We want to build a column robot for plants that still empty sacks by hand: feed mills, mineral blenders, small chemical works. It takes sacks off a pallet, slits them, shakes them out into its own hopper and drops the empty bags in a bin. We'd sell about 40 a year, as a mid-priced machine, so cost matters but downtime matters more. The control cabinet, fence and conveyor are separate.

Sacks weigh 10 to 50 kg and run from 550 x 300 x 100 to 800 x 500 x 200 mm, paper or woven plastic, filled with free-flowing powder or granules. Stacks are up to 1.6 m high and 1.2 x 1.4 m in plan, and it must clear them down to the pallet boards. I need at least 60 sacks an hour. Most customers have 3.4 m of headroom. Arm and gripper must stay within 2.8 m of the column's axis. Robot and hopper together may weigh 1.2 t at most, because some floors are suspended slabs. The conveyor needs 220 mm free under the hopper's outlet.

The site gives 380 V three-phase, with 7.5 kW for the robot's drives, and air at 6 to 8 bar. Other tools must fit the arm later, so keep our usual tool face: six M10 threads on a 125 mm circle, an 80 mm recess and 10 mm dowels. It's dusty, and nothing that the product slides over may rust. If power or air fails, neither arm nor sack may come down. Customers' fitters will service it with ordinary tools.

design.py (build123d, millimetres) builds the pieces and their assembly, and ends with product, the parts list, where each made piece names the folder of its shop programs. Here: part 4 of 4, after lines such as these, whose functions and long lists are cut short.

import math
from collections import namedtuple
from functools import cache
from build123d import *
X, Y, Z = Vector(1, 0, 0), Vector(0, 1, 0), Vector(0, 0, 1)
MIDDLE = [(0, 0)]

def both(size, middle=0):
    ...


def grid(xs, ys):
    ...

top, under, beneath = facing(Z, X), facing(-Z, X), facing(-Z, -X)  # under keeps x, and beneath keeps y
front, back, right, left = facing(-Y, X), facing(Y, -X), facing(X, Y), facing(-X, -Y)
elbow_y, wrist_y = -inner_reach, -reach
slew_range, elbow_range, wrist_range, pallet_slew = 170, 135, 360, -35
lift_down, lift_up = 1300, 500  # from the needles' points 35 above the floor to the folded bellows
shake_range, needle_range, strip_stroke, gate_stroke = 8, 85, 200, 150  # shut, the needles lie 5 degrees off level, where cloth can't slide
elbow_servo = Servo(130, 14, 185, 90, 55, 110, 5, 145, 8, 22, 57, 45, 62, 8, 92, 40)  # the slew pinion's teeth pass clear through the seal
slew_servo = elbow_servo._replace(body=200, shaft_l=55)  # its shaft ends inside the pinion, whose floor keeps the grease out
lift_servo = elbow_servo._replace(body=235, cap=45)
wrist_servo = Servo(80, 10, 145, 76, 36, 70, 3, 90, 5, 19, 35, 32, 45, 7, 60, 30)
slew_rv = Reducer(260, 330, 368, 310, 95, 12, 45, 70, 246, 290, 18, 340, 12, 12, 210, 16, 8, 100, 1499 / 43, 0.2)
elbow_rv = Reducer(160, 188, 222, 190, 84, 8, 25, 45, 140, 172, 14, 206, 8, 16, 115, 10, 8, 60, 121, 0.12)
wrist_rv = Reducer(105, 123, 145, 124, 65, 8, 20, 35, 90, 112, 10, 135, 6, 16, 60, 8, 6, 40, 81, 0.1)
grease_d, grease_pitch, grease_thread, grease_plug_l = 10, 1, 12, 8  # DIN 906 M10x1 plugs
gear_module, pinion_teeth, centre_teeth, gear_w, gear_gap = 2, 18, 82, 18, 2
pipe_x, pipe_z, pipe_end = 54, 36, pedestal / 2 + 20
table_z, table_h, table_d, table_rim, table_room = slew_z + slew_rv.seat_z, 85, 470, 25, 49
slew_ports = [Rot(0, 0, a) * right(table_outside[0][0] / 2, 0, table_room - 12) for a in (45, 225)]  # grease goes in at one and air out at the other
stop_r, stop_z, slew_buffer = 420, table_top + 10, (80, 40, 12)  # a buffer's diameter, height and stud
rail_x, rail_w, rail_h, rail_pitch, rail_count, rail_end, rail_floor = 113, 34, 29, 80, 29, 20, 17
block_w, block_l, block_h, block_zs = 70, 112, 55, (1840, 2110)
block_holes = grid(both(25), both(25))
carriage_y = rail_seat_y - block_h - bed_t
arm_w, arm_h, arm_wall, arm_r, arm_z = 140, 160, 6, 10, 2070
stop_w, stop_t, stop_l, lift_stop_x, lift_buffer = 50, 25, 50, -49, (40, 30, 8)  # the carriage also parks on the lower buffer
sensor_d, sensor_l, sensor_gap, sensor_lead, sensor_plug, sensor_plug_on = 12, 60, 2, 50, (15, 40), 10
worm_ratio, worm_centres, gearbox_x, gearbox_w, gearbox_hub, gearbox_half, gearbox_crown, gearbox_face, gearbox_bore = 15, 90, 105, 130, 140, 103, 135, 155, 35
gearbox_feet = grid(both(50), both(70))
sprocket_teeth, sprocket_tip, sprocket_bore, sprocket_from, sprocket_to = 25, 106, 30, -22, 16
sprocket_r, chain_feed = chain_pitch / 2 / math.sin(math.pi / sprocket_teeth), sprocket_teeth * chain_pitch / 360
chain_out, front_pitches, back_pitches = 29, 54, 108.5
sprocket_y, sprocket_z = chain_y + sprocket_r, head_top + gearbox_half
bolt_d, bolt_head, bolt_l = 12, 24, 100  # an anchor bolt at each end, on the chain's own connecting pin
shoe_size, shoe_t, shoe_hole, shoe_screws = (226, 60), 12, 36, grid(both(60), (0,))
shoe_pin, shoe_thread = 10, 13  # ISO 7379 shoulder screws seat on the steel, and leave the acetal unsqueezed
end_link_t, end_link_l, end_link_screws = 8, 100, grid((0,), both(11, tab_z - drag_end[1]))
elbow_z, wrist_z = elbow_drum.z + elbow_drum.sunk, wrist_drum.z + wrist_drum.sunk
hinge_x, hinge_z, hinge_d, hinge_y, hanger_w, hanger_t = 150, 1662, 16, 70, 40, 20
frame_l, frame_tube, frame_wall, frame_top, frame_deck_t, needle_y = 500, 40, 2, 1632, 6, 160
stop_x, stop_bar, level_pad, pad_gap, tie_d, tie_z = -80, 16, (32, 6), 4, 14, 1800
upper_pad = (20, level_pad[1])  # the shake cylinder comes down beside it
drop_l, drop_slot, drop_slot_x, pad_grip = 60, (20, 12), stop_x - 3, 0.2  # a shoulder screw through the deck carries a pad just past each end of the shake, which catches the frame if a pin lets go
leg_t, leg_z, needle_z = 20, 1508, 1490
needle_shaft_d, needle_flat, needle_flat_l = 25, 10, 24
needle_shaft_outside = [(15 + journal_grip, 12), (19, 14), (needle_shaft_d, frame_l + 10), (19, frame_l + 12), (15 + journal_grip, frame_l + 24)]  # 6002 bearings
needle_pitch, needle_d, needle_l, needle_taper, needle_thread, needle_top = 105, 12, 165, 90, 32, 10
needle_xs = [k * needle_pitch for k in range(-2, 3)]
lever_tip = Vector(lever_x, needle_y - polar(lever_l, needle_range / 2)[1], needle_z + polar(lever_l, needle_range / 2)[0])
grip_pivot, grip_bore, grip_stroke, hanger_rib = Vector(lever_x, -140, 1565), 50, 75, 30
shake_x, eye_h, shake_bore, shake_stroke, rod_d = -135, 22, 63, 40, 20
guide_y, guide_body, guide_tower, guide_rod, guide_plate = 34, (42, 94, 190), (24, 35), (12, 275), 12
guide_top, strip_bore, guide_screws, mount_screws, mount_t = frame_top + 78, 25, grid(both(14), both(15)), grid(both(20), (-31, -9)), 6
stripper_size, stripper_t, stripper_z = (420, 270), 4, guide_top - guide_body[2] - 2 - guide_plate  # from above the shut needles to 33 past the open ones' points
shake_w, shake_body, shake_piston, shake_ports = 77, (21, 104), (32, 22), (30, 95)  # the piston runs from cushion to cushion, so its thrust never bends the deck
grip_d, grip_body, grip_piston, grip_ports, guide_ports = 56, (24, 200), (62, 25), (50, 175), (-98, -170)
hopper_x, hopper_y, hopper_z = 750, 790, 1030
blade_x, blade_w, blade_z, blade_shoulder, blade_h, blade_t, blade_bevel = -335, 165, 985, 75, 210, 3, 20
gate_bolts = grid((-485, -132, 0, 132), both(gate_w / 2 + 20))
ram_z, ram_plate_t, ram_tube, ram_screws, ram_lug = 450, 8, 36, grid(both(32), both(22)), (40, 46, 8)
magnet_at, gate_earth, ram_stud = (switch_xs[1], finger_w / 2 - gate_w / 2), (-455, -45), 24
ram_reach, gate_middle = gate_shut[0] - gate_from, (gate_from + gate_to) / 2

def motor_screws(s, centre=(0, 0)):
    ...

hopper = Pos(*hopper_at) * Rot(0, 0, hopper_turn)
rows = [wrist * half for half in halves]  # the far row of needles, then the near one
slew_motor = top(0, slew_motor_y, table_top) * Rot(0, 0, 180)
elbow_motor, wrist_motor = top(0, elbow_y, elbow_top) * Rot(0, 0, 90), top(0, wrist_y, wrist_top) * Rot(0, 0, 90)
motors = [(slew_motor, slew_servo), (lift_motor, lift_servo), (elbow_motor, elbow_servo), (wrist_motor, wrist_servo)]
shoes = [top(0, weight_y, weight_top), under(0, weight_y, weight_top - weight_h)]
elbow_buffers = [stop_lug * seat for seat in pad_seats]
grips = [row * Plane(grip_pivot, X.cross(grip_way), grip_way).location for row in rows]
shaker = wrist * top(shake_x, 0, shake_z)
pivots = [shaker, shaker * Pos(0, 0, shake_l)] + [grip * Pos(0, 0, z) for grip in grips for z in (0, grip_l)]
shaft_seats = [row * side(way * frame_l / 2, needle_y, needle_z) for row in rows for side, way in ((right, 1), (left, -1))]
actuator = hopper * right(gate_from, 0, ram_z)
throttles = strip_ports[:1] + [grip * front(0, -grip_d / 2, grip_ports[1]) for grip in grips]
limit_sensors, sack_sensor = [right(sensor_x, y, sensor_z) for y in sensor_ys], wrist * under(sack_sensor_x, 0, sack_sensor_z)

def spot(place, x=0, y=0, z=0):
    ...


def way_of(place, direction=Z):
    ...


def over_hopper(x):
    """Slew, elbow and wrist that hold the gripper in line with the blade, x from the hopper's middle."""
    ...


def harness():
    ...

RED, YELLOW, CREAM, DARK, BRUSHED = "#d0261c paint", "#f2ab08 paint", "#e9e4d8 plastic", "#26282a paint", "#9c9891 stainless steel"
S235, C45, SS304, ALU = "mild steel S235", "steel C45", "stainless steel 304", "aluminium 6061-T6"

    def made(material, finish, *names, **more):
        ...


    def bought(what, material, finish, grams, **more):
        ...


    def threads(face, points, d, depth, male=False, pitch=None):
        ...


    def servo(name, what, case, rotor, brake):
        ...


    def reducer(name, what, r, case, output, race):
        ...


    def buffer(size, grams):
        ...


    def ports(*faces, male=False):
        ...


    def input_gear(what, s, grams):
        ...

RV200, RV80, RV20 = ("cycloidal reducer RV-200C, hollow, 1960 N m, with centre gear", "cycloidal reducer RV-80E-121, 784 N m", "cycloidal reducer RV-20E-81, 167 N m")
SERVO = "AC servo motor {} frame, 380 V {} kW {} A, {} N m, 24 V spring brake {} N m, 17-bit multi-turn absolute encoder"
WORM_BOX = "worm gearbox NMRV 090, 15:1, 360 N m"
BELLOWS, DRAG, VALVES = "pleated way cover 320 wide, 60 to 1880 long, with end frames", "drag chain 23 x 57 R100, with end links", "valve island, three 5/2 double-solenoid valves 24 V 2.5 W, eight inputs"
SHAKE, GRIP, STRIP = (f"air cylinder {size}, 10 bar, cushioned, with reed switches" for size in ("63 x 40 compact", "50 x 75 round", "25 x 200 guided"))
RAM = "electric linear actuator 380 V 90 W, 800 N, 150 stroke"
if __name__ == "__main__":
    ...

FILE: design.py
    standard = {
        "ISO4762 M3x6": ["Board screw"], "ISO4762 M4x12": ["Socket screw"], "ISO4762 M4x25": ["Valve screw"], "ISO4762 M4x35": ["Switch screw"],
        "ISO4762 M5x12": ["Guard screw"], "ISO4762 M5x16": ["Wrist flange screw"], "ISO4762 M5x20": ["Wrist motor screw"],
        "ISO4762 M6x12": ["Link screw", "Holder screw"], "ISO4762 M6x16": ["Carrier screw", "Strip cylinder screw", "Actuator screw"],
        "ISO4762 M6x20": ["Elbow flange screw"], "ISO4762 M6x25": ["Wrist case screw", "Buffer screw"], "ISO4762 M6x30": ["Block screw"],
        "ISO4762 M8x20": ["Pillow screw"], "ISO4762 M8x25": ["Tool flange screw"],
        "ISO4762 M8x30": ["Motor screw", "Rail screw"], "ISO4762 M8x35": ["Elbow case screw", "Carriage screw"],
        "ISO4762 M10x20": ["Shaft screw"], "ISO4762 M10x25": ["Head screw", "Tool screw"], "ISO4762 M10x35": ["Hub screw"], "ISO4762 M10x55": ["Anchor screw"],
        "ISO4762 M12x90": ["Slew case screw"], "ISO4762 M16x45": ["Column screw"], "ISO4762 M16x90": ["Slew output screw"],
        "ISO7380 M4x8": ["Lid screw"], "ISO7380 M4x10": ["Hub cover screw"], "ISO7380 M5x8": ["Hatch screw", "Duct screw"],
        "ISO7380 M5x12": ["Bellows screw", "Clip screw"], "ISO7380 M6x12": ["Stripper screw"], "ISO10642 M8x35": ["Rod screw"], "ISO10642 M12x30": ["Gearbox screw"],
        "ISO4017 M8x20": ["Gate bolt"], "ISO4017 M12x60": ["Rest screw"], "ISO4026 M6x6": ["Gear set screw"], "ISO4026 M6x10": ["Hinge set screw"], "STUD M6x16": ["Earth stud"], "MAGNET 10x5": ["Gate magnet"],
        "ISO4032 M4": ["Socket nut"], "ISO4032 M6": ["Earth nut"], "ISO7040 M8": ["Gate nut"], "ISO7040 M10": ["Ram nut"], "ISO7040 M12": ["Anchor nut"],
        "ISO4035 M12": ["Anchor lock nut"], "ISO4035 M12x1": ["Sensor nut"], "ISO4035 M16x1.5": ["Air inlet nut"],
        "ISO2338 10x24": ["Tool dowel"], "ISO2338 10x40": ["Column dowel"],
        "DIN6799 9": ["Pin clip"], "DIN6799 12": ["Hinge clip"], "STANDOFF M3x10": ["Standoff"],
        "BEARING 6002": ["Shaft inner ring", "Shaft outer ring"],
        "ORING 305x3": ["Slew O-ring"], "ORING 185x3": ["Elbow O-ring"], "ORING 209x3": ["Elbow flange O-ring"], "ORING 119x3": ["Wrist O-ring"],
    }
    pieces = {
        **made(S235, RED, "Foot plate", "Pedestal wall", "Drain wall", "Port wall", "Pedestal rib", "Pedestal deck", "Stop block", "Terminal box", "Box top", "Box front", "Terminal lid",
               "Column foot", "Column base", "Column tube", "Rail plate", "Lifting lug", "Top flange", "Head plate", "Hatch cover", "Chain holder", "Turntable", "Slew dog",
               "Stop post", "Stop gusset", "Tie bar", "Limit dog", "Top gusset", "Counterweight"),
        **made(S235, RED, "Drain pipe", threads=threads(right(pipe_end, 0, pipe_z), MIDDLE, grease_d, grease_thread, pitch=grease_pitch)),
        **made(S235, YELLOW, "Carriage plate", "Inner arm", "Arm saddle", "Knee side", "Knee front", "Carriage ledge", "Carriage web", "Carriage tab", "Elbow drum", "Arm post",
               "Forearm hub", "Forearm", "Wrist drum", "Elbow post", "Post stay", "Lead post", "Hub cover", "Stop lug", "Elbow dog", "Sensor tab"),
        **made(ALU, YELLOW, "Elbow flange", "Wrist flange"),
        **made(S235, "#dcd8cf paint", "Guard", "Guard side"),
        **made(S235, "zinc steel", "End washer", "Chain carrier"),
        **made(C45, "blackened steel", "Cable sleeve", "Drive shaft", "Chain anchor"), **made(C45, "steel", "Weight rod"),
        **made("acetal (POM)", "white plastic", "Weight shoe"),
        **made(SS304, BRUSHED, "Tool flange", "Yoke plate", "Yoke post", "Post tie", "Level stop", "Cylinder eye", "Valve shelf", "Hinge shaft", "Frame deck", "Frame tube", "Frame leg",
               "Cylinder hanger", "Strip mount", "Shaft lever", "Pivot pin", "Stripper plate", "Stand foot", "Stand leg", "Leg cap", "Front rail", "Side rail", "Front brace",
               "Side brace", "Long rim", "Side rim", "Front sheet", "Side sheet", "Hopper neck", "Crossbar", "Gate top", "Gate", "Gate lug"),
        **made(ALU, "aluminium", "Pillow block", "Bearing block"),
        **made(SS304, DARK, "Gate channel", "Slide bar", "Gate cross", "Chute", "Ram plate"),
        **made("stainless steel 17-4PH", BRUSHED, "Blade"),
        **made("foam", "black foam", "Lid gasket"), **made("felt", "grey felt", "Gate seal"),
        **made("FR4", "green", "Signal board"),
        **made(SS304, BRUSHED, "Needle shaft", threads=threads(front(0, -needle_flat, needle_shaft_outside[-1][1] / 2), grid((0,), needle_xs), needle_d, needle_flat + needle_shaft_d / 2)),
        **made("stainless steel 17-4PH", BRUSHED, "Needle", threads=threads(under(), MIDDLE, needle_d, needle_thread, True)),
        **{name: {"bought": size} for size, names in standard.items() for name in names},
        **servo("Slew", SERVO.format(130, 2, 5, 9.55, 12), 7400, 2900, 1300), **servo("Lift", SERVO.format(130, 3, 7.5, 14.3, 20), 9300, 3100, 1600),
        **servo("Elbow", SERVO.format(130, 1.5, 4, 7.16, 12), 6300, 2500, 1300), **servo("Wrist", SERVO.format(80, 1, 2.8, 4, 4), 2800, 950, 450),
        **reducer("Slew", RV200, slew_rv, 23000, 25000, 2300), **reducer("Elbow", RV80, elbow_rv, 5000, 6800, 700), **reducer("Wrist", RV20, wrist_rv, 1900, 2350, 220),
        "Centre gear": bought(RV200, "steel", "blackened steel", 3600), "Lower gear bearing": bought(RV200, "steel", "chrome", 150),
        "Upper gear bearing": bought("ball bearing 6816, 80 x 100 x 10", "steel", "chrome", 150),
        "Slew pinion": input_gear("keyed input gear for RV-200C, module 2, 18 teeth", slew_servo, 290),
        "Elbow input gear": input_gear(RV80, elbow_servo, 500), "Wrist input gear": input_gear(RV20, wrist_servo, 230),
        "Lift gearbox": bought(WORM_BOX, "aluminium", "#8d9092 paint", 7600, threads=threads(under(z=-gearbox_half), gearbox_feet, 12, 22) + threads(back(0, gearbox_face, worm_centres), motor_screws(lift_servo), 8, 20)),
        "Worm wheel": bought(WORM_BOX, "bronze", "bronze", 4000), "Worm": bought(WORM_BOX, "steel", "steel", 1700), "Worm cap": bought(WORM_BOX, "rubber NBR", "black rubber", 35),
        "Sprocket": bought("sprocket 08B-2, 25 teeth, hardened, bore 30 with keyway", "steel", "blackened steel", 1750),
        "Chain": bought(f"roller chain 08B-2, {front_pitches + sprocket_teeth / 2 + back_pitches:.0f} pitches, 31 kN, with two connecting pins", "steel", "blackened steel", 3030),
        "Anchor bolt": bought("chain anchor bolt M12 for 08B-2, hardened, 45 kN", "steel", "blackened steel", 150, threads=threads(top(z=-bolt_head), MIDDLE, bolt_d, bolt_l, True)),
        **{name: bought(f"shoulder screw ISO 7379 10 x {length}, M8", "steel", "blackened steel", grams, threads=threads(top(z=-length), MIDDLE, 8, shoe_thread, True))
           for name, length, grams in (("Shoe screw", shoe_t, 22), ("Drop screw", drop_l, 52))},
        "Output dowel": bought("shouldered diamond locating pin, head 8 f7 x 9.5, shank 6 m6 x 8, hardened and ground", "steel", "steel", 4),
        **{name: bought(f"{what}, stainless A2", "stainless steel", "steel", grams, threads=threads(top(z=z), MIDDLE, d, depth, not z))
           for name, what, grams, d, z, depth in (("Blade screw", "button screw ISO 7380 M8x25", 12, 8, 0, 25), ("Blade nut", "lock nut ISO 7040 M8", 6, 8, 9.2, 9.2),
                                                  ("Needle nut", "thin nut ISO 4035 M12", 8, 12, 6, 6))},
        "Sprocket key": bought("parallel key DIN 6885 8x7x32", "steel", "steel", 14), "Wheel key": bought("parallel key DIN 6885 10x8x70", "steel", "steel", 43),
        "Rail": bought("profile rail HGR35 x 2280, hardened and ground", "steel", "chrome", 14400),
        **{name: bought("steel-filled epoxy resin for guideway seats, 160 MPa, poured in place", "resin", "#55585a plastic", grams) for name, grams in (("Rail bed", 440), ("Block bed", 26))},
        "Guide block": bought("ball guide block HGH35CA, 50 kN", "steel", "steel", 1450, threads=threads(top(z=block_h), block_holes, 8, 13)),
        "Buffer": buffer(lift_buffer, 65), "Slew buffer": buffer(slew_buffer, 340),
        **{name: bought(f"polyurethane ring buffer {d} x {height}, 90 Shore A, on a steel washer, for a 10 mm pin", "rubber", "black rubber", grams)
           for name, (d, height), grams in (("Level pad", level_pad, 12), ("Upper level pad", upper_pad, 4))},
        "Elbow buffer": bought("polyurethane block buffer 38 x 18 x 45 on a steel foot, for an M6 screw", "rubber", "black rubber", 45),
        **{name: bought(f"{what}, with plug socket", "brass", "chrome", 35, threads=threads(top(), MIDDLE, sensor_d, sensor_l, True, 1))
           for name, what in (("Limit sensor", "inductive sensor M12x1, 24 V PNP NC, 4 mm"), ("Sack sensor", "diffuse optical sensor M12x1, 24 V PNP, set to 200 mm"))},
        "Sensor plug": bought("keyed M12 sensor plug, moulded on its lead", "PA6", "black plastic", 8, threads=threads(top(), MIDDLE, sensor_d, sensor_plug_on, pitch=1)),
        "Lead clip": bought("rubber-lined P-clip DIN 3016, 16 x 12", "stainless steel", "steel", 9),
        **dict.fromkeys(("Grease plug", "Drain plug"), bought("taper plug DIN 906 M10x1", "steel", "zinc steel", 3, threads=threads(top(), MIDDLE, grease_d, grease_plug_l, True, grease_pitch))),
        "Lid spacer": bought("spacer ring 4.3 x 8 x 2", "stainless steel", "steel", 0.6), "Earth lug": bought("crimp ring terminal M6 for 2.5 mm2", "copper", "tin", 2),
        "Sleeve seal": bought("lip seal DIN 3760 60x80x8", "rubber NBR", "black rubber", 16), "Input seal": bought("lip seal DIN 3760 45x62x8", "rubber NBR", "black rubber", 10),
        "Wrist seal": bought("lip seal DIN 3760 32x45x7", "rubber NBR", "black rubber", 6),
        "Power socket": bought("keyed bulkhead socket 16B, 24 poles, 500 V 16 A", "aluminium", "grey paint", 260), "Signal socket": bought("keyed bulkhead socket 16B, 72 poles, 250 V 10 A", "aluminium", "grey paint", 260),

        "Air inlet": bought("bulkhead push-in fitting for 8 mm tube, M16x1.5", "brass", "chrome", 45, threads=threads(top(), MIDDLE, 16, 14, True, 1.5)),
        **dict.fromkeys(("Duct grommet", "Harness grommet"), bought("grommet for a 40 mm hole", "rubber", "black rubber", 7)),
        "Duct": bought("PVC trunking 80 x 30, base", "PVC", CREAM, 850), "Duct lid": bought("PVC trunking 80 x 30, lid", "PVC", CREAM, 570),
        "Bellows": bought(BELLOWS, "fabric", "black fabric", 750), "Bellows foot": bought(BELLOWS, "steel", "black paint", 360), "Bellows head": bought(BELLOWS, "steel", "black paint", 290),
        "Drag chain": bought(DRAG, "PA6", "black plastic", 420, flexible=True),
        "End link": bought(DRAG, "steel", "black paint", 150, threads=threads(top(z=end_link_t), end_link_screws, 6, end_link_t)),
        "Hinge bush": bought("spherical plain bearing GE 16, 16 x 30 x 14, PTFE lined", "stainless steel", "steel", 40),
        "Eye bush": bought("wrapped plain bush 12 x 14 x 10, PTFE lined", "bronze", "bronze", 3),
        "Throttle": bought("meter-out flow control valve G1/8 for 6 mm tube", "brass", "chrome", 22, threads=ports(top(), male=True)),
        "Check valve": bought("pilot-operated check valve with meter-out throttle, G1/8 for 6 mm tube, with manual vent", "brass", "chrome", 34, threads=ports(top(), male=True)),
        "Valve island": bought(VALVES, "aluminium", "aluminium", 380), "Valve coil": bought(VALVES, "PA6", "black plastic", 60),
        "Shake cylinder": bought(SHAKE, "aluminium", "aluminium", 840, threads=ports(*[back(0, shake_w / 2, z) for z in shake_ports])), "Shake rod": bought(SHAKE, "steel", "chrome", 480),
        "Grip cylinder": bought(GRIP, "aluminium", "aluminium", 690, threads=ports(*[front(0, -grip_d / 2, z) for z in grip_ports])), "Grip rod": bought(GRIP, "steel", "chrome", 600),
        "Strip cylinder": bought(STRIP, "aluminium", "aluminium", 1720, threads=threads(left(-guide_body[0] / 2), mount_screws, 6, 12) + ports(*[right(guide_body[0] / 2, 0, z) for z in guide_ports])),
        "Strip slide": bought(STRIP, "steel", "chrome", 925, threads=threads(under(), guide_screws, 6, guide_plate)),
        "Gate actuator": bought(RAM, "aluminium", "#1c1d1f paint", 7200, threads=threads(top(), ram_screws, 6, 8)),
        "Gate switch": bought("magnetic limit switch 24 V, 15 mm range", "PA6", "#3a3c3e plastic", 120),
        "Gate ram": bought(RAM, "steel", "chrome", 480, threads=threads(top(z=ram_reach + ram_stud), MIDDLE, 10, ram_stud, True)),
    }

    # ---- Order of assembly; each copy joins its body as it is put in
    # Screws in tapped holes and the needles go in with medium threadlocker, which also seals them; the slew reducer's output
    # is bedded in liquid gasket, and the leads are tied to their posts. These are not drawn
    bodies, taken, joins = {"base": []}, {}, []

    def fresh(body, name, count=1):
        """The next copies of a piece."""
        names = [f"{name}-{taken.get(name, 0) + k + 1}" for k in range(count)]
        taken[name] = taken.get(name, 0) + count
        bodies.setdefault(body, []).extend(names)
        return names

    def step(names, way, travel):
        return {"put": names, "from": Vector(way).normalized(), "travel": travel}

    def put(body, name, way=Z, travel=60, count=1, **holds):
        """Copies that come in together; holds names what each is welded, pressed, glued or snapped to."""
        names = fresh(body, name, count)
        for how, others in holds.items():
            joins.extend([name, other, how] for name in names for other in ([others] if isinstance(others, str) else others))
        return step(names, way, travel)

    def led(body, name, count, *path):
        """Copies that come in round a corner; the moves go from their place outward."""
        return {"put": fresh(body, name, count), "path": path}

    def unit(way, travel, *parts):
        return step([name for part in parts for name in fresh(*part)], way, travel)

    def aside(name, steps, way, travel):
        return [{"group": name, "steps": steps}, step(["@" + name], way, travel)]

    def motor_unit(name, on, way=Z, travel=90):
        return unit(way, travel, (on, f"{name} motor"), (f"{name.lower()} rotor", f"{name} rotor"), (on, f"{name} encoder"), (on, f"{name} brake"))

    def geared_motor(name, on, gear, place):
        rotor = f"{name.lower()} rotor"
        return aside(f"{name} drive", [motor_unit(name, on), put(rotor, gear, -Z, 70), put(rotor, "Gear set screw", way_of(place, -X), 20)], Z, 130)

    def reducer_unit(name, on, moves, *more):
        return unit(Z, 100, (on, f"{name} reducer case"), (moves, f"{name} reducer output"), (on, f"{name} main bearing", 2), *more)

    def stretched(body, name):
        """An O-ring is stretched over its spigot; "opened" is the nearest word"""
        return {"put": fresh(body, name), "in_place": "opened"}

    def poured(body, name, count, on):
        return {"put": put(body, name, count=count, glue=on)["put"], "in_place": "poured"}

    def pinned(body, k):
        return [put(body, "Pivot pin", way_of(pivots[k], Y), 40), put(body, "Pin clip", way_of(pivots[k], -X), 20)]

    def nutted(body, name, nut_name, nut_way, way, travel):
        """The lock nut is run on to its thread before the piece goes in."""
        steps = [put(body, name), put(body, nut_name, nut_way, travel)]
        return aside(f"{name.lower()} {taken[name]}", steps, way, travel)

    def plugged(body, name, way, *round_tip):
        """A sensor that looks this way, set between two nuts."""
        return [put(body, name, -way), led(body, "Sensor nut", 1, *round_tip), put(body, "Sensor nut", -way), put(body, "Sensor plug", -way, 20)]

    def two(name, first=1):
        return [f"{name}-{first}", f"{name}-{first + 1}"]

    order = [
        put("base", "Foot plate"),
        *aside("deck", [  # welded upside down
            put("base", "Pedestal deck"), put("base", "Drain pipe", -Z, weld="Pedestal deck-1"), put("base", "Pedestal rib", -Z, count=4, weld="Pedestal deck-1"),
            *[put("base", name, way, weld=["Pedestal deck-1", "Foot plate-1", *[f"Pedestal rib-{k}" for k in ribs]])
              for name, way, ribs in (("Pedestal wall", -Y, (3, 4)), ("Pedestal wall", -X, (2, 3)), ("Drain wall", X, (1, 4)), ("Port wall", Y, (1, 2)))]], Z, 60),
        put("base", "Stop post", -X, weld=["Foot plate-1", "Pedestal wall-2"]), *[put("base", "Stop gusset", way, weld=["Foot plate-1", "Stop post-1"]) for way in (Y, -Y)],
        put("base", "Tie bar", Y, 120, weld="Foot plate-1"), put("base", "Terminal box", Y, weld="Foot plate-1"),
        put("base", "Box front", Y, weld=["Terminal box-1", "Foot plate-1"]), put("base", "Box top", weld=["Terminal box-1", "Box front-1"]),
        put("base", "Slew buffer", -Y, 20), put("base", "Slew buffer", Y, 20), put("base", "Drain plug", X, 20),
        put("base", "Standoff", -Y, 15, 6, press="Terminal box-1"), put("base", "Earth stud", -Y, 20, press="Terminal box-1"),
        put("base", "Earth lug", Y, 140), put("base", "Earth nut", Y, 140), put("base", "Signal board", Y, 140), put("base", "Board screw", Y, 140, 6),
        put("base", "Power socket", -X, 30), put("base", "Signal socket", X, 30), put("base", "Socket screw", -X, 40, 4), put("base", "Socket screw", X, 40, 4),
        *[led("base", "Socket nut", 4, 60 * way, -20 * Z, 120 * Y) for way in (X, -X)],
        put("base", "Air inlet", -X, 30), led("base", "Air inlet nut", 1, 40 * X, 50 * Z, 100 * Y),
        put("base", "Sleeve seal", press="Pedestal deck-1"), reducer_unit("Slew", "column", "base", ("centre gear", "Centre gear"), ("base", "Lower gear bearing")), stretched("column", "Slew O-ring"),
        put("base", "Slew output screw", Z, 130, 8),
        *aside("turntable", [put("column", "Turntable"), put("column", "Upper gear bearing", -Z, press="Turntable-1"), put("column", "Cable sleeve", Z, 180, press="Turntable-1"),
                             put("column", "Input seal", press="Turntable-1"), put("column", "Column dowel", count=2, press="Turntable-1")], Z, 150),
        put("column", "Slew case screw", Z, 110, 12), *[put("column", "Grease plug", way_of(port)) for port in slew_ports],
        *geared_motor("Slew", "column", "Slew pinion", slew_motor), put("column", "Motor screw", Z, 250, 4),
        *aside("column", [
            put("column", "Column base"), put("column", "Tie bar", Z, 80, weld="Column base-1"), put("column", "Column foot", -Z, 120, weld="Column base-1"),
            put("column", "Slew dog", X, 130, weld="Column foot-1"),  # the mill takes this much, and faces the foot
            put("column", "Column tube", weld="Column base-1"), put("column", "Rail plate", -Y, weld=["Column base-1", "Column tube-1", "Column foot-1"]),
            put("column", "Top flange", weld="Column tube-1"), *[put("column", "Lifting lug", way, weld="Column tube-1") for way in (X, -X)],
            put("column", "Stop block", -Y, count=2, weld="Rail plate-1"), put("column", "Limit dog", -X, count=2, weld="Column tube-1"),
            *[put("column", "Top gusset", way, weld=["Column tube-1", "Top flange-1"]) for way in (X, -X)],
            poured("column", "Rail bed", 2, "Rail plate-1"), put("column", "Weight rod", Z, 2500, 2), put("column", "Rod screw", -Z, 50, 2),
            put("column", "Rail", -Y, count=2), put("column", "Rail screw", -Y, 50, 2 * rail_count), put("carriage", "Guide block", Z, 1000, 4),
            put("column", "Buffer", Z, 20), put("column", "Buffer", -Z, 20),
            put("column", "Duct grommet", X, 20, 2), put("column", "Harness grommet", X, 20)], Z, 300),
        *[led("column", "Column screw", count, 60 * Z, 200 * way) for count, way in ((2, X), (2, Y), (4, -X), (2, -Y), (2, X))],
        *aside("inner arm", [
            put("carriage", "Carriage plate"), put("carriage", "Inner arm", -Y, weld="Carriage plate-1"), put("carriage", "Carriage ledge", -Y, weld="Carriage plate-1"),
            *[put("carriage", "Knee side", way, weld=["Carriage plate-1", "Inner arm-1", "Carriage ledge-1"]) for way in (X, -X)], put("carriage", "Knee front", -Y, 120, weld=two("Knee side")),
            *[put("carriage", "Carriage web", way, weld=["Carriage plate-1", "Inner arm-1"]) for way in (X, -X)], put("carriage", "Carriage tab", X, weld="Carriage plate-1"),
            put("carriage", "Sensor tab", -X, weld="Carriage plate-1"),
            *aside("elbow end", [put("carriage", "Arm saddle", weld="Inner arm-1"), put("carriage", "Elbow drum", -Y, weld="Arm saddle-1"), put("carriage", "Stop lug", -Z, weld="Arm saddle-1")], -Y, 60),
            put("carriage", "Arm post", weld="Arm saddle-1"), poured("carriage", "Block bed", 4, "Carriage plate-1"),
            *[put("carriage", name, way_of(place)) for place in elbow_buffers for name in ("Elbow buffer", "Buffer screw")],
            put("carriage", "Chain anchor", Y), put("carriage", "Anchor screw", Y, count=4), *nutted("carriage", "Anchor bolt", "Anchor lock nut", -Z, Z, 90), put("carriage", "Anchor nut", -Z, 30)], -Y, 100),
        *[led("carriage", "Carriage screw", 8, -200 * Y, 200 * way) for way in (-X, X)],
        *[s for _ in limit_sensors for s in plugged("carriage", "Limit sensor", X, 14 * X, 60 * Z, -150 * X)],
        # The carriage is let down on to its buffer, and the weight hangs on the rest screw until the chain is pinned above the head plate; both are drawn at their working height
        *aside("counterweight", [put("weight", "Counterweight"), *nutted("weight", "Anchor bolt", "Anchor lock nut", -Z, Z, 60),
                                 *[s for way in (Z, -Z) for s in (put("weight", "Weight shoe", way, 100), put("weight", "Shoe screw", way, 40, 2))]], Z, 2000),
        *aside("head", [put("column", "Head plate"), unit(Z, 60, ("column", "Lift gearbox"), ("column", "Worm cap"), ("sprocket", "Worm wheel"), ("lift rotor", "Worm")),
                        put("column", "Gearbox screw", -Z, count=4)], Z, 60),
        put("column", "Head screw", Z, 40, 5),
        *aside("drive shaft", [put("sprocket", "Drive shaft"), put("sprocket", "Sprocket key"), put("sprocket", "Wheel key")], -X, 160),
        put("sprocket", "Sprocket", -X), *[put("sprocket", name, way, 40) for name in ("End washer", "Shaft screw") for way in (-X, X)],
        motor_unit("Lift", "column", Y), put("column", "Motor screw", Y, 270, 4),
        {"put": fresh("column", "Chain"), "in_place": "threaded"},  # pinned to both anchor bolts; it runs with them, and is listed on the column
        put("column", "Rest screw", Z, 70),
        *aside("guard", [put("column", "Guard"), put("column", "Guard side", -X, weld="Guard-1")], Z, 170), put("column", "Guard screw", Z, 30, 4),
        *aside("elbow reducer", [reducer_unit("Elbow", "carriage", "forearm"), stretched("carriage", "Elbow O-ring")], -Z, 100), put("carriage", "Elbow case screw", -Z, 80, elbow_rv.count),
        *aside("elbow flange", [put("carriage", "Elbow flange"), stretched("carriage", "Elbow flange O-ring"), put("carriage", "Input seal", press="Elbow flange-1")], Z, 40),
        put("carriage", "Elbow flange screw", count=8), put("carriage", "Grease plug", count=2),
        *geared_motor("Elbow", "carriage", "Elbow input gear", elbow_motor), put("carriage", "Motor screw", Z, 230, 4),
        *aside("forearm", [
            put("forearm", "Forearm"), put("forearm", "Forearm hub", Y, weld="Forearm-1"), put("forearm", "Wrist drum", -Y, weld="Forearm-1"),
            put("forearm", "Elbow post", weld="Forearm-1"), put("forearm", "Post stay", weld=["Forearm-1", "Elbow post-1"]), put("forearm", "Lead post", weld="Forearm-1"),
            put("forearm", "Elbow dog", weld=["Forearm-1", "Elbow post-1"]), put("forearm", "Output dowel", press="Forearm hub-1")], -Z, 480),
        put("forearm", "Hub screw", -Z, 150, 8), put("forearm", "Drain plug", -Z, 150), put("forearm", "Hub cover", -Z), put("forearm", "Hub cover screw", -Z, count=4),
        *aside("wrist reducer", [reducer_unit("Wrist", "forearm", "wrist"), stretched("forearm", "Wrist O-ring")], -Z, 80), put("forearm", "Wrist case screw", -Z, count=wrist_rv.count),
        *aside("wrist flange", [put("forearm", "Wrist flange"), stretched("forearm", "Wrist O-ring"), put("forearm", "Wrist seal", press="Wrist flange-1")], Z, 40),
        put("forearm", "Wrist flange screw", count=6), put("forearm", "Grease plug", count=2),
        *geared_motor("Wrist", "forearm", "Wrist input gear", wrist_motor), put("forearm", "Wrist motor screw", Z, 180, 4), put("forearm", "Lead clip"), put("forearm", "Clip screw"),
        *aside("tool flange", [put("wrist", "Tool flange"), put("wrist", "Output dowel", press="Tool flange-1"), put("wrist", "Tool dowel", -Z, count=2, press="Tool flange-1")], -Z, 30),
        put("wrist", "Tool flange screw", -Z, count=6), put("wrist", "Drain plug", -Z),
        *aside("yoke", [
            put("wrist", "Yoke plate"), put("wrist", "Yoke post", -Z, count=2, weld="Yoke plate-1"), put("wrist", "Post tie", X, weld=two("Yoke post")),
            put("wrist", "Level stop", -Z, weld="Yoke plate-1"), put("wrist", "Cylinder eye", -Z, weld="Yoke plate-1"), put("wrist", "Valve shelf", X, weld=two("Yoke post")),
            put("wrist", "Lead clip"), put("wrist", "Clip screw"), put("wrist", "Eye bush", Y, 20, press="Cylinder eye-1"),
            unit(X, 40, ("wrist", "Valve island"), ("wrist", "Valve coil", 3)), put("wrist", "Valve screw", X, count=2)], -Z, 30),
        put("wrist", "Tool screw", -Z, 40, 6),
    ]
    frame = [
        put("frame", "Frame deck"), put("frame", "Frame tube", -Z, count=2, weld="Frame deck-1"),
        *[put("frame", "Frame leg", -Z, weld=f"Frame tube-{k // 2 + 1}") for k in range(4)],
        put("frame", "Cylinder hanger", -Z, count=2, weld=["Frame deck-1", *two("Frame tube")]), put("frame", "Cylinder eye", weld="Frame deck-1"), put("frame", "Strip mount", weld="Frame deck-1"),
        *[put("frame", "Eye bush", way, 20, press=eye) for way, eye in ((-Y, "Cylinder eye-2"), (X, "Cylinder hanger-1"), (-X, "Cylinder hanger-2"))],
        put("frame", "Pillow block", count=2), put("frame", "Pillow screw", -Z, 30, 4),
        put("frame", "Hinge bush", -Y, 30, press="Pillow block-1"), put("frame", "Hinge bush", Y, 30, press="Pillow block-2"),
        unit(-Z, 160, ("frame", "Strip cylinder"), ("stripper", "Strip slide")), put("frame", "Strip cylinder screw", -X, 30, 4), led("frame", "Throttle", 1, 20 * X, -200 * Z), put("frame", "Check valve", X, 20),
        *plugged("frame", "Sack sensor", -Z, -200 * Z),
    ]
    for k, side in enumerate(("far", "near")):
        frame += [unit(-Z, 100, (f"{side} cylinder", "Grip cylinder"), (f"{side} rod", "Grip rod")), *[put(f"{side} cylinder", name, way_of(throttles[k + 1]), 20) for name in ("Check valve", "Throttle")]]
    for k, side in enumerate(("far", "near")):
        row, ends = f"{side} needles", [way_of(place) for place in shaft_seats[2 * k:2 * k + 2]]
        frame += aside(row, [put(row, "Needle shaft"), put(row, "Shaft lever", ends[0], 120, weld=f"Needle shaft-{k + 1}"), put(row, "Eye bush", ends[0], 20, press=f"Shaft lever-{k + 1}"),
                             *[s for _ in needle_xs for s in nutted(row, "Needle", "Needle nut", Z, -Z, 40)],
                             *[unit(way, 20, (row, "Shaft inner ring"), ("frame", "Shaft outer ring")) for way in ends]], -Z, 100)
        frame += [put("frame", "Bearing block", way, 30) for way in ends] + [put("frame", "Block screw", way, 40, 4) for way in ends]
    frame += [unit(Z, 40, ("shake cylinder", "Shake cylinder"), ("shake rod", "Shake rod")), put("shake cylinder", "Check valve", Y, 20, 2), *pinned("shake cylinder", 0)]
    last_pin = pinned("shake rod", 1)
    frame += [s for k, body in enumerate(("far cylinder", "far rod", "near cylinder", "near rod")) for s in pinned(body, k + 2)]
    frame += [put("stripper", "Stripper plate", -Z), put("stripper", "Stripper screw", -Z, 30, 4)]
    order += [
        *aside("gripper frame", frame, -Z, 200), put("wrist", "Hinge shaft", -Y, 180), put("wrist", "Hinge clip", -X, 25), put("wrist", "Hinge clip", X, 25),
        put("wrist", "Hinge set screw", X, 20, 2), *last_pin, put("wrist", "Upper level pad", -Y, press="Drop screw-1"),
        *aside("drop screw", [put("wrist", "Drop screw"), put("wrist", "Level pad", Z, 80, press="Drop screw-1")], -Z, 160),
        put("column", "Duct", X), put("column", "Duct screw", X, count=5), put("column", "Duct lid", X, snap="Duct-1"),
        put("column", "Chain holder", X), put("column", "Holder screw", X, count=2), put("carriage", "Chain carrier", -Y), put("carriage", "Carrier screw", -Y, count=2),
        unit(X, 200, ("column", "Drag chain"), ("column", "End link"), ("carriage", "End link")), put("column", "Link screw", Y, 20, 2), put("carriage", "Link screw", -Y, 20, 2),
        unit(-Y, 120, ("column", "Bellows"), ("carriage", "Bellows foot"), ("column", "Bellows head")), put("carriage", "Bellows screw", -Y, 20, 2), put("column", "Bellows screw", -Z, 20, 2),
        led("column", "Hatch cover", 1, 5 * Y, 30 * Z, 60 * Y), put("column", "Hatch screw", Y, count=4),
        *aside("lid", [put("base", "Terminal lid"), put("base", "Lid gasket", -Y, glue="Terminal lid-1"), put("base", "Lid spacer", -Y, count=4, glue="Terminal lid-1")], Y, 60), put("base", "Lid screw", Y, count=4),
    ]
    along, across = way_of(hopper, X), way_of(hopper, Y)
    order += [
        *aside("hopper", [
            put("base", "Stand foot", count=4), *[put("base", "Stand leg", weld=f"Stand foot-{k}") for k in range(1, 5)], *[put("base", "Leg cap", weld=f"Stand leg-{k}") for k in range(1, 5)],
            *[put("base", name, weld=[f"Stand leg-{k}" for k in legs]) for name, legs in (("Front rail", (1, 3)), ("Front rail", (2, 4)), ("Side rail", (3, 4)), ("Side rail", (1, 2)))],
            put("base", "Front brace", -across, weld=["Stand leg-1", "Stand leg-3"]), put("base", "Side brace", along, weld=two("Stand leg", 3)),
            *[put("base", "Front sheet", weld=[f"Front rail-{k}", "Hopper neck-1", *two("Side sheet")]) for k in (1, 2)],
            *[put("base", "Side sheet", weld=[f"Side rail-{k}", "Hopper neck-1"]) for k in (1, 2)], put("base", "Hopper neck", -Z),
            *[put("base", "Long rim", weld=[f"Front rail-{k}", "Side rim-1"]) for k in (1, 2)], put("base", "Side rim", weld="Side rail-1"),
            put("base", "Crossbar", weld=two("Side sheet")), put("base", "Gate top", -Z, weld="Hopper neck-1"), put("base", "Earth stud", -Z, 30, press="Gate top-1"),
            put("base", "Earth lug", Z, 20), put("base", "Earth nut", Z, 20), put("base", "Gate seal", -Z, glue="Gate top-1")], -across, 100),
        put("base", "Blade", -across), put("base", "Blade screw", -across, 30, 4), put("base", "Blade nut", across, 30, 4),
        *aside("gate frame", [
            put("base", "Gate channel", count=2), put("base", "Gate cross", count=3, weld=two("Gate channel")), put("base", "Chute", -Z, 220, weld=two("Gate cross")),
            put("base", "Slide bar", weld="Gate channel-2"), put("base", "Slide bar", weld="Gate channel-1"), put("base", "Ram plate", weld=two("Gate channel")),
            *aside("gate", [put("gate", "Gate"), put("gate", "Gate lug", -Z, weld="Gate-1"), put("gate", "Gate magnet", glue="Gate-1")], Z, 60),
            unit(-along, 420, ("base", "Gate actuator"), ("gate", "Gate ram")), put("base", "Actuator screw", along, 30, 4), put("gate", "Ram nut", along, 20)], -Z, 80),
        put("base", "Gate switch", -across, 900, 2), led("base", "Switch screw", 4, 45 * Z, -900 * across),
        *[led("base", "Gate bolt", 1, 25 * Z, math.copysign(hopper_y, y) * across) for _, y in gate_bolts],
        *[led("base", "Gate nut", 1, -20 * Z, math.copysign(80, -y) * across, -300 * Z, -2 * hopper_y * across) for _, y in gate_bolts],
    ]
    joins += [["Drain pipe-1", "Drain wall-1", "weld"]]
    joins += [["Drag chain-1", end, "snap"] for end in two("End link")]
    joins += [[f"Shaft inner ring-{k}", f"Needle shaft-{(k + 1) // 2}", "press"] for k in (1, 2, 3, 4)]
    joins += [["Bellows-1", frame, "glue"] for frame in ("Bellows foot-1", "Bellows head-1")]

    def hinge(name, on, moves, at, axis, span=None):
        return {"name": name, "type": "hinge", "on": on, "moves": moves, "at": at, "axis": axis, **({"range": span} if span else {})}

    def slider(name, on, moves, at, axis, span):
        return {**hinge(name, on, moves, at, axis, span), "type": "slide"}

    def air_drive(joint, cylinder, rod, bore, arm, speed, pulls=False):
        """Force of a cylinder at 6 and at 8 bar, less 1 bar for friction, on an arm in metres."""
        area = math.pi * (bore**2 - pulls * rod_d**2) / 4
        return {"joint": joint, "by": [cylinder, rod], "rated": round(0.5 * area * arm), "peak": round(0.7 * area * arm), "speed": speed}

    sides = list(enumerate(("far", "near")))
    # The cabinet's two-channel stop circuit (stop button, fence door, lift sensors) makes a category 1 stop: the drives brake into their resistor,
    # then lose their torque, and all four spring brakes close; it also opens the gate's contactor and the air's dump valve.
    # Without power the brakes alone stop the loaded slew from full speed in 12 degrees (12 N m x 159 against 380 J) and the elbow in 4.
    # Supplies, all from the cabinet:
    #   380 V 3~, 7.5 kW: four servo drives, each with its breaker and overload trip, through the power socket (16 A poles), on screened leads whose fourth core earths the motor and its link:
    #     4 x 1 mm2: slew 5 A (15 peak) cable 1; lift 7.5 A (15 peak) cable 3
    #     4 x 0.75 mm2: elbow 4 A (12 peak) cable 7; wrist 2.8 A (8 peak) cable 9
    #   24 V 4 A: each drive's brake relay, by 2 x 0.5 mm2 in its motor's lead: slew 0.8 A, lift 0.9 A, elbow 0.8 A, wrist 0.4 A
    #   5 V 0.2 A each: the drives' encoder inputs, through the signal socket: cables 2, 4, 8 and 10, with a pair from a 3.6 V cell at each drive that keeps the count of turns
    #   24 V 2 A: cable 13 to the signal board, which fuses the supply of the limit sensors (cables 5 and 6, and on to the stop circuit by cable 14) and of the gripper's inputs,
    #     and passes on the cabinet's short-proof outputs to the six valve coils (cable 12, 15 x 0.25 mm2); the valves stay as they are without power
    #   gripper's inputs, by the valve island and cable 12: frame level (23), stripper up (24), each row shut (25, 26) and open (27, 28), sack present (29);
    #     the controller lets the stripper down, or lowers on to a sack, only while both rows are open, and goes back for a sack only when the bag is gone
    #   380 V 0.4 A: a reversing contactor with overload relay, to the gate actuator by the last cable, which brings back its two limit switches
    #   earth: cables 30 and 31 to a stud of their own on bare metal, in the terminal box and on the hopper
    #   air, 6 to 8 bar, 0.3 m3/min, from the cabinet's soft-start and dump valve and its pressure switch: inlet, nylon tube 11, valve island, tubes 15 to 22 to both ends of each cylinder
    #     every port has a meter-out throttle; check valves, opened by tubes 32 to 36, keep the needles shut, the stripper up and the frame where it is when the air is lost:
    #     frame and sack take 1.5 bar of what stays shut in the shake cylinder, whose piston comes to rest on its end cap if that leaks away
    product = {
        "name": "Column debagging robot",
        "yearly": 40,
        "pieces": pieces,
        "bodies": bodies,
        "joins": joins,
        "joints": [
            hinge("slew", "base", "column", Z * table_z, Z, both(slew_range)),
            {**slider("lift", "column", "carriage", (0, carriage_y, arm_z), Z, (-lift_down, lift_up)), "after": {"slew": pallet_slew}},  # it goes right down only beside the hopper
            hinge("elbow", "carriage", "forearm", (0, elbow_y, elbow_z), Z, both(elbow_range)),
            hinge("wrist", "forearm", "wrist", (0, wrist_y, wrist_z), Z, both(wrist_range)),
            hinge("centre gear", "column", "centre gear", Z * table_z, Z),
            *[hinge(f"{name} rotor", on, f"{name} rotor", place.position, way_of(place)) for (place, _), name, on in zip(motors, ("slew", "lift", "elbow", "wrist"), ("column", "column", "carriage", "forearm"))],
            hinge("sprocket", "column", "sprocket", (0, sprocket_y, sprocket_z), X),
            slider("counterweight", "column", "weight", shoes[0].position, Z, (-lift_up, lift_down)),
            hinge("shake", "wrist", "frame", (hinge_x, wrist_y, hinge_z), -Y, (0, shake_range)),
            hinge("shake swing", "frame", "shake cylinder", shaker.position, Y, both(10)),
            slider("shake stroke", "shake cylinder", "shake rod", shaker.position, Z, (0, shake_stroke)),
            *[joint for k, side in sides for joint in (
                hinge(f"{side} needles", "frame", f"{side} needles", spot(rows[k], 0, needle_y, needle_z), way_of(rows[k], -X), (0, needle_range)),
                hinge(f"{side} swing", "frame", f"{side} cylinder", grips[k].position, X, both(5)),
                slider(f"{side} stroke", f"{side} cylinder", f"{side} rod", grips[k].position, way_of(grips[k]), (0, grip_stroke)))],
            slider("strip", "frame", "stripper", (0, wrist_y, stripper_z), -Z, (0, strip_stroke)),
            slider("gate", "base", "gate", actuator.position, -along, (0, gate_stroke)),
        ],
        "stops": [
            {"joint": "lift", "at": -lift_down, "between": ["Chain anchor-1", "Buffer-1"]}, {"joint": "lift", "at": lift_up, "between": ["Chain anchor-1", "Buffer-2"]},
            *[{"joint": "shake stroke", "at": at, "between": ["Shake rod-1", "Shake cylinder-1"]} for at in (0, shake_stroke)],
            *[{"joint": "strip", "at": at, "between": ["Strip slide-1", "Strip cylinder-1"]} for at in (0, strip_stroke)],
            *[{"joint": "gate", "at": at, "between": ["Gate ram-1", "Gate actuator-1"]} for at in (0, gate_stroke)],
        ],
        "loops": [{"between": ["shake rod", "wrist"], "at": pivots[1].position, "axis": Y},
                  *[{"between": [f"{side} rod", f"{side} needles"], "at": pivots[3 + 2 * k].position, "axis": X} for k, side in sides]],
        "couples": [
            {"follows": "centre gear", "drive": "slew", "ratio": -slew_rv.ratio, "between": ["Centre gear-1", "Slew reducer output-1"], "unit": True},
            {"follows": "slew rotor", "drive": "centre gear", "ratio": -centre_teeth / pinion_teeth, "between": ["Slew pinion-1", "Centre gear-1"]},
            {"follows": "sprocket", "drive": "lift", "ratio": -1 / chain_feed, "between": ["Sprocket-1", "Anchor bolt-1"], "belt": "Chain-1"},
            {"follows": "counterweight", "drive": "sprocket", "ratio": chain_feed, "between": ["Anchor bolt-2", "Sprocket-1"], "belt": "Chain-1"},
            {"follows": "lift rotor", "drive": "sprocket", "ratio": worm_ratio, "between": ["Worm-1", "Worm wheel-1"], "unit": True},
            {"follows": "elbow rotor", "drive": "elbow", "ratio": elbow_rv.ratio, "between": ["Elbow input gear-1", "Elbow reducer output-1"], "unit": True},
            {"follows": "wrist rotor", "drive": "wrist", "ratio": wrist_rv.ratio, "between": ["Wrist input gear-1", "Wrist reducer output-1"], "unit": True},
        ],
        "drives": [
            {"joint": "slew", "by": ["Slew motor-1", "Slew rotor-1"], "rated": 1280, "peak": 3600, "speed": 60, "brake": True},  # 9.55 N m x 159 x 0.85
            {"joint": "lift", "by": ["Lift motor-1", "Lift rotor-1"], "rated": 3550, "peak": 7000, "speed": 600, "brake": True},  # 14.3 N m x 15 x 0.84 on a radius of 50.7
            {"joint": "elbow", "by": ["Elbow motor-1", "Elbow rotor-1"], "rated": 690, "peak": 1960, "speed": 90, "brake": True},  # 7.16 N m x 121 x 0.8
            {"joint": "wrist", "by": ["Wrist motor-1", "Wrist rotor-1"], "rated": 167, "peak": 412, "speed": 150, "brake": True},  # the reducer's ratings
            air_drive("shake", "Shake cylinder-1", "Shake rod-1", shake_bore, (hinge_x - shake_x) / 1000, 30, pulls=True),
            *[air_drive(f"{side} needles", f"Grip cylinder-{k + 1}", f"Grip rod-{k + 1}", grip_bore, (lever_tip.Z - needle_z) / 1000, 120) for k, side in sides],
            air_drive("strip", "Strip cylinder-1", "Strip slide-1", strip_bore, 1, 200),
            {"joint": "gate", "by": ["Gate actuator-1", "Gate ram-1"], "rated": 800, "peak": 1000, "speed": 30},
        ],
        "tools": [{"on": "Frame deck-1", "at": (0, wrist_y, needle_z - needle_l / 2), "payload_kg": 50}],
        "carries": [{"on": [f"Needle-{k}" for k in range(1, 11)], "newtons": 500}],  # a 50 kg sack
        "slings": [["Bellows-1", "column", "carriage"], ["Drag chain-1", "column", "carriage"]],
        "cables": harness(),
        "order": order,
        "show": [
            {"move": {"slew": pallet_slew, "elbow": 30, "wrist": 5, "lift": -700}, "seconds": 1.3},  # down on to the top sack
            {"move": {"far needles": needle_range, "near needles": needle_range}, "seconds": 0.4},
            {"move": {"lift": 200}, "seconds": 0.8},
            {"move": {**over_hopper(blade_x - 450), "lift": -160, "gate": gate_stroke}, "seconds": 0.7},
            *[{"move": over_hopper(blade_x + x), "seconds": 0.55, "steady": True} for x in (0, 400)],  # along the blade, which stands 30 into the sack
            *[{"move": {"shake": angle}, "seconds": 0.25} for angle in (shake_range, 0, shake_range, 0)],
            {"move": {"slew": 90, "elbow": -60, "wrist": 60, "lift": 150}, "seconds": 1.3},  # to the bin for empty bags
            {"move": {"far needles": 0, "near needles": 0}, "seconds": 0.3},
            {"move": {"strip": strip_stroke}, "seconds": 0.4},
        ],
        "stands": False,
        "mounted": ["Foot plate-1", *[f"Stand foot-{k}" for k in range(1, 5)]],  # by the site's floor anchors, which are not drawn
        "spec": {
            "grams": 930000,
            "size": [None, None, 3000],
            "volts": 380, "watts": 7500,
            "loads": [{"on": "Blade-1", "newtons": 300, "way": [1, 0, 0]}, {"in": "Shake cylinder-1", "bar": 8}],
            "mates": [["Tool flange-1", "PCD 125"]],
        },
    }
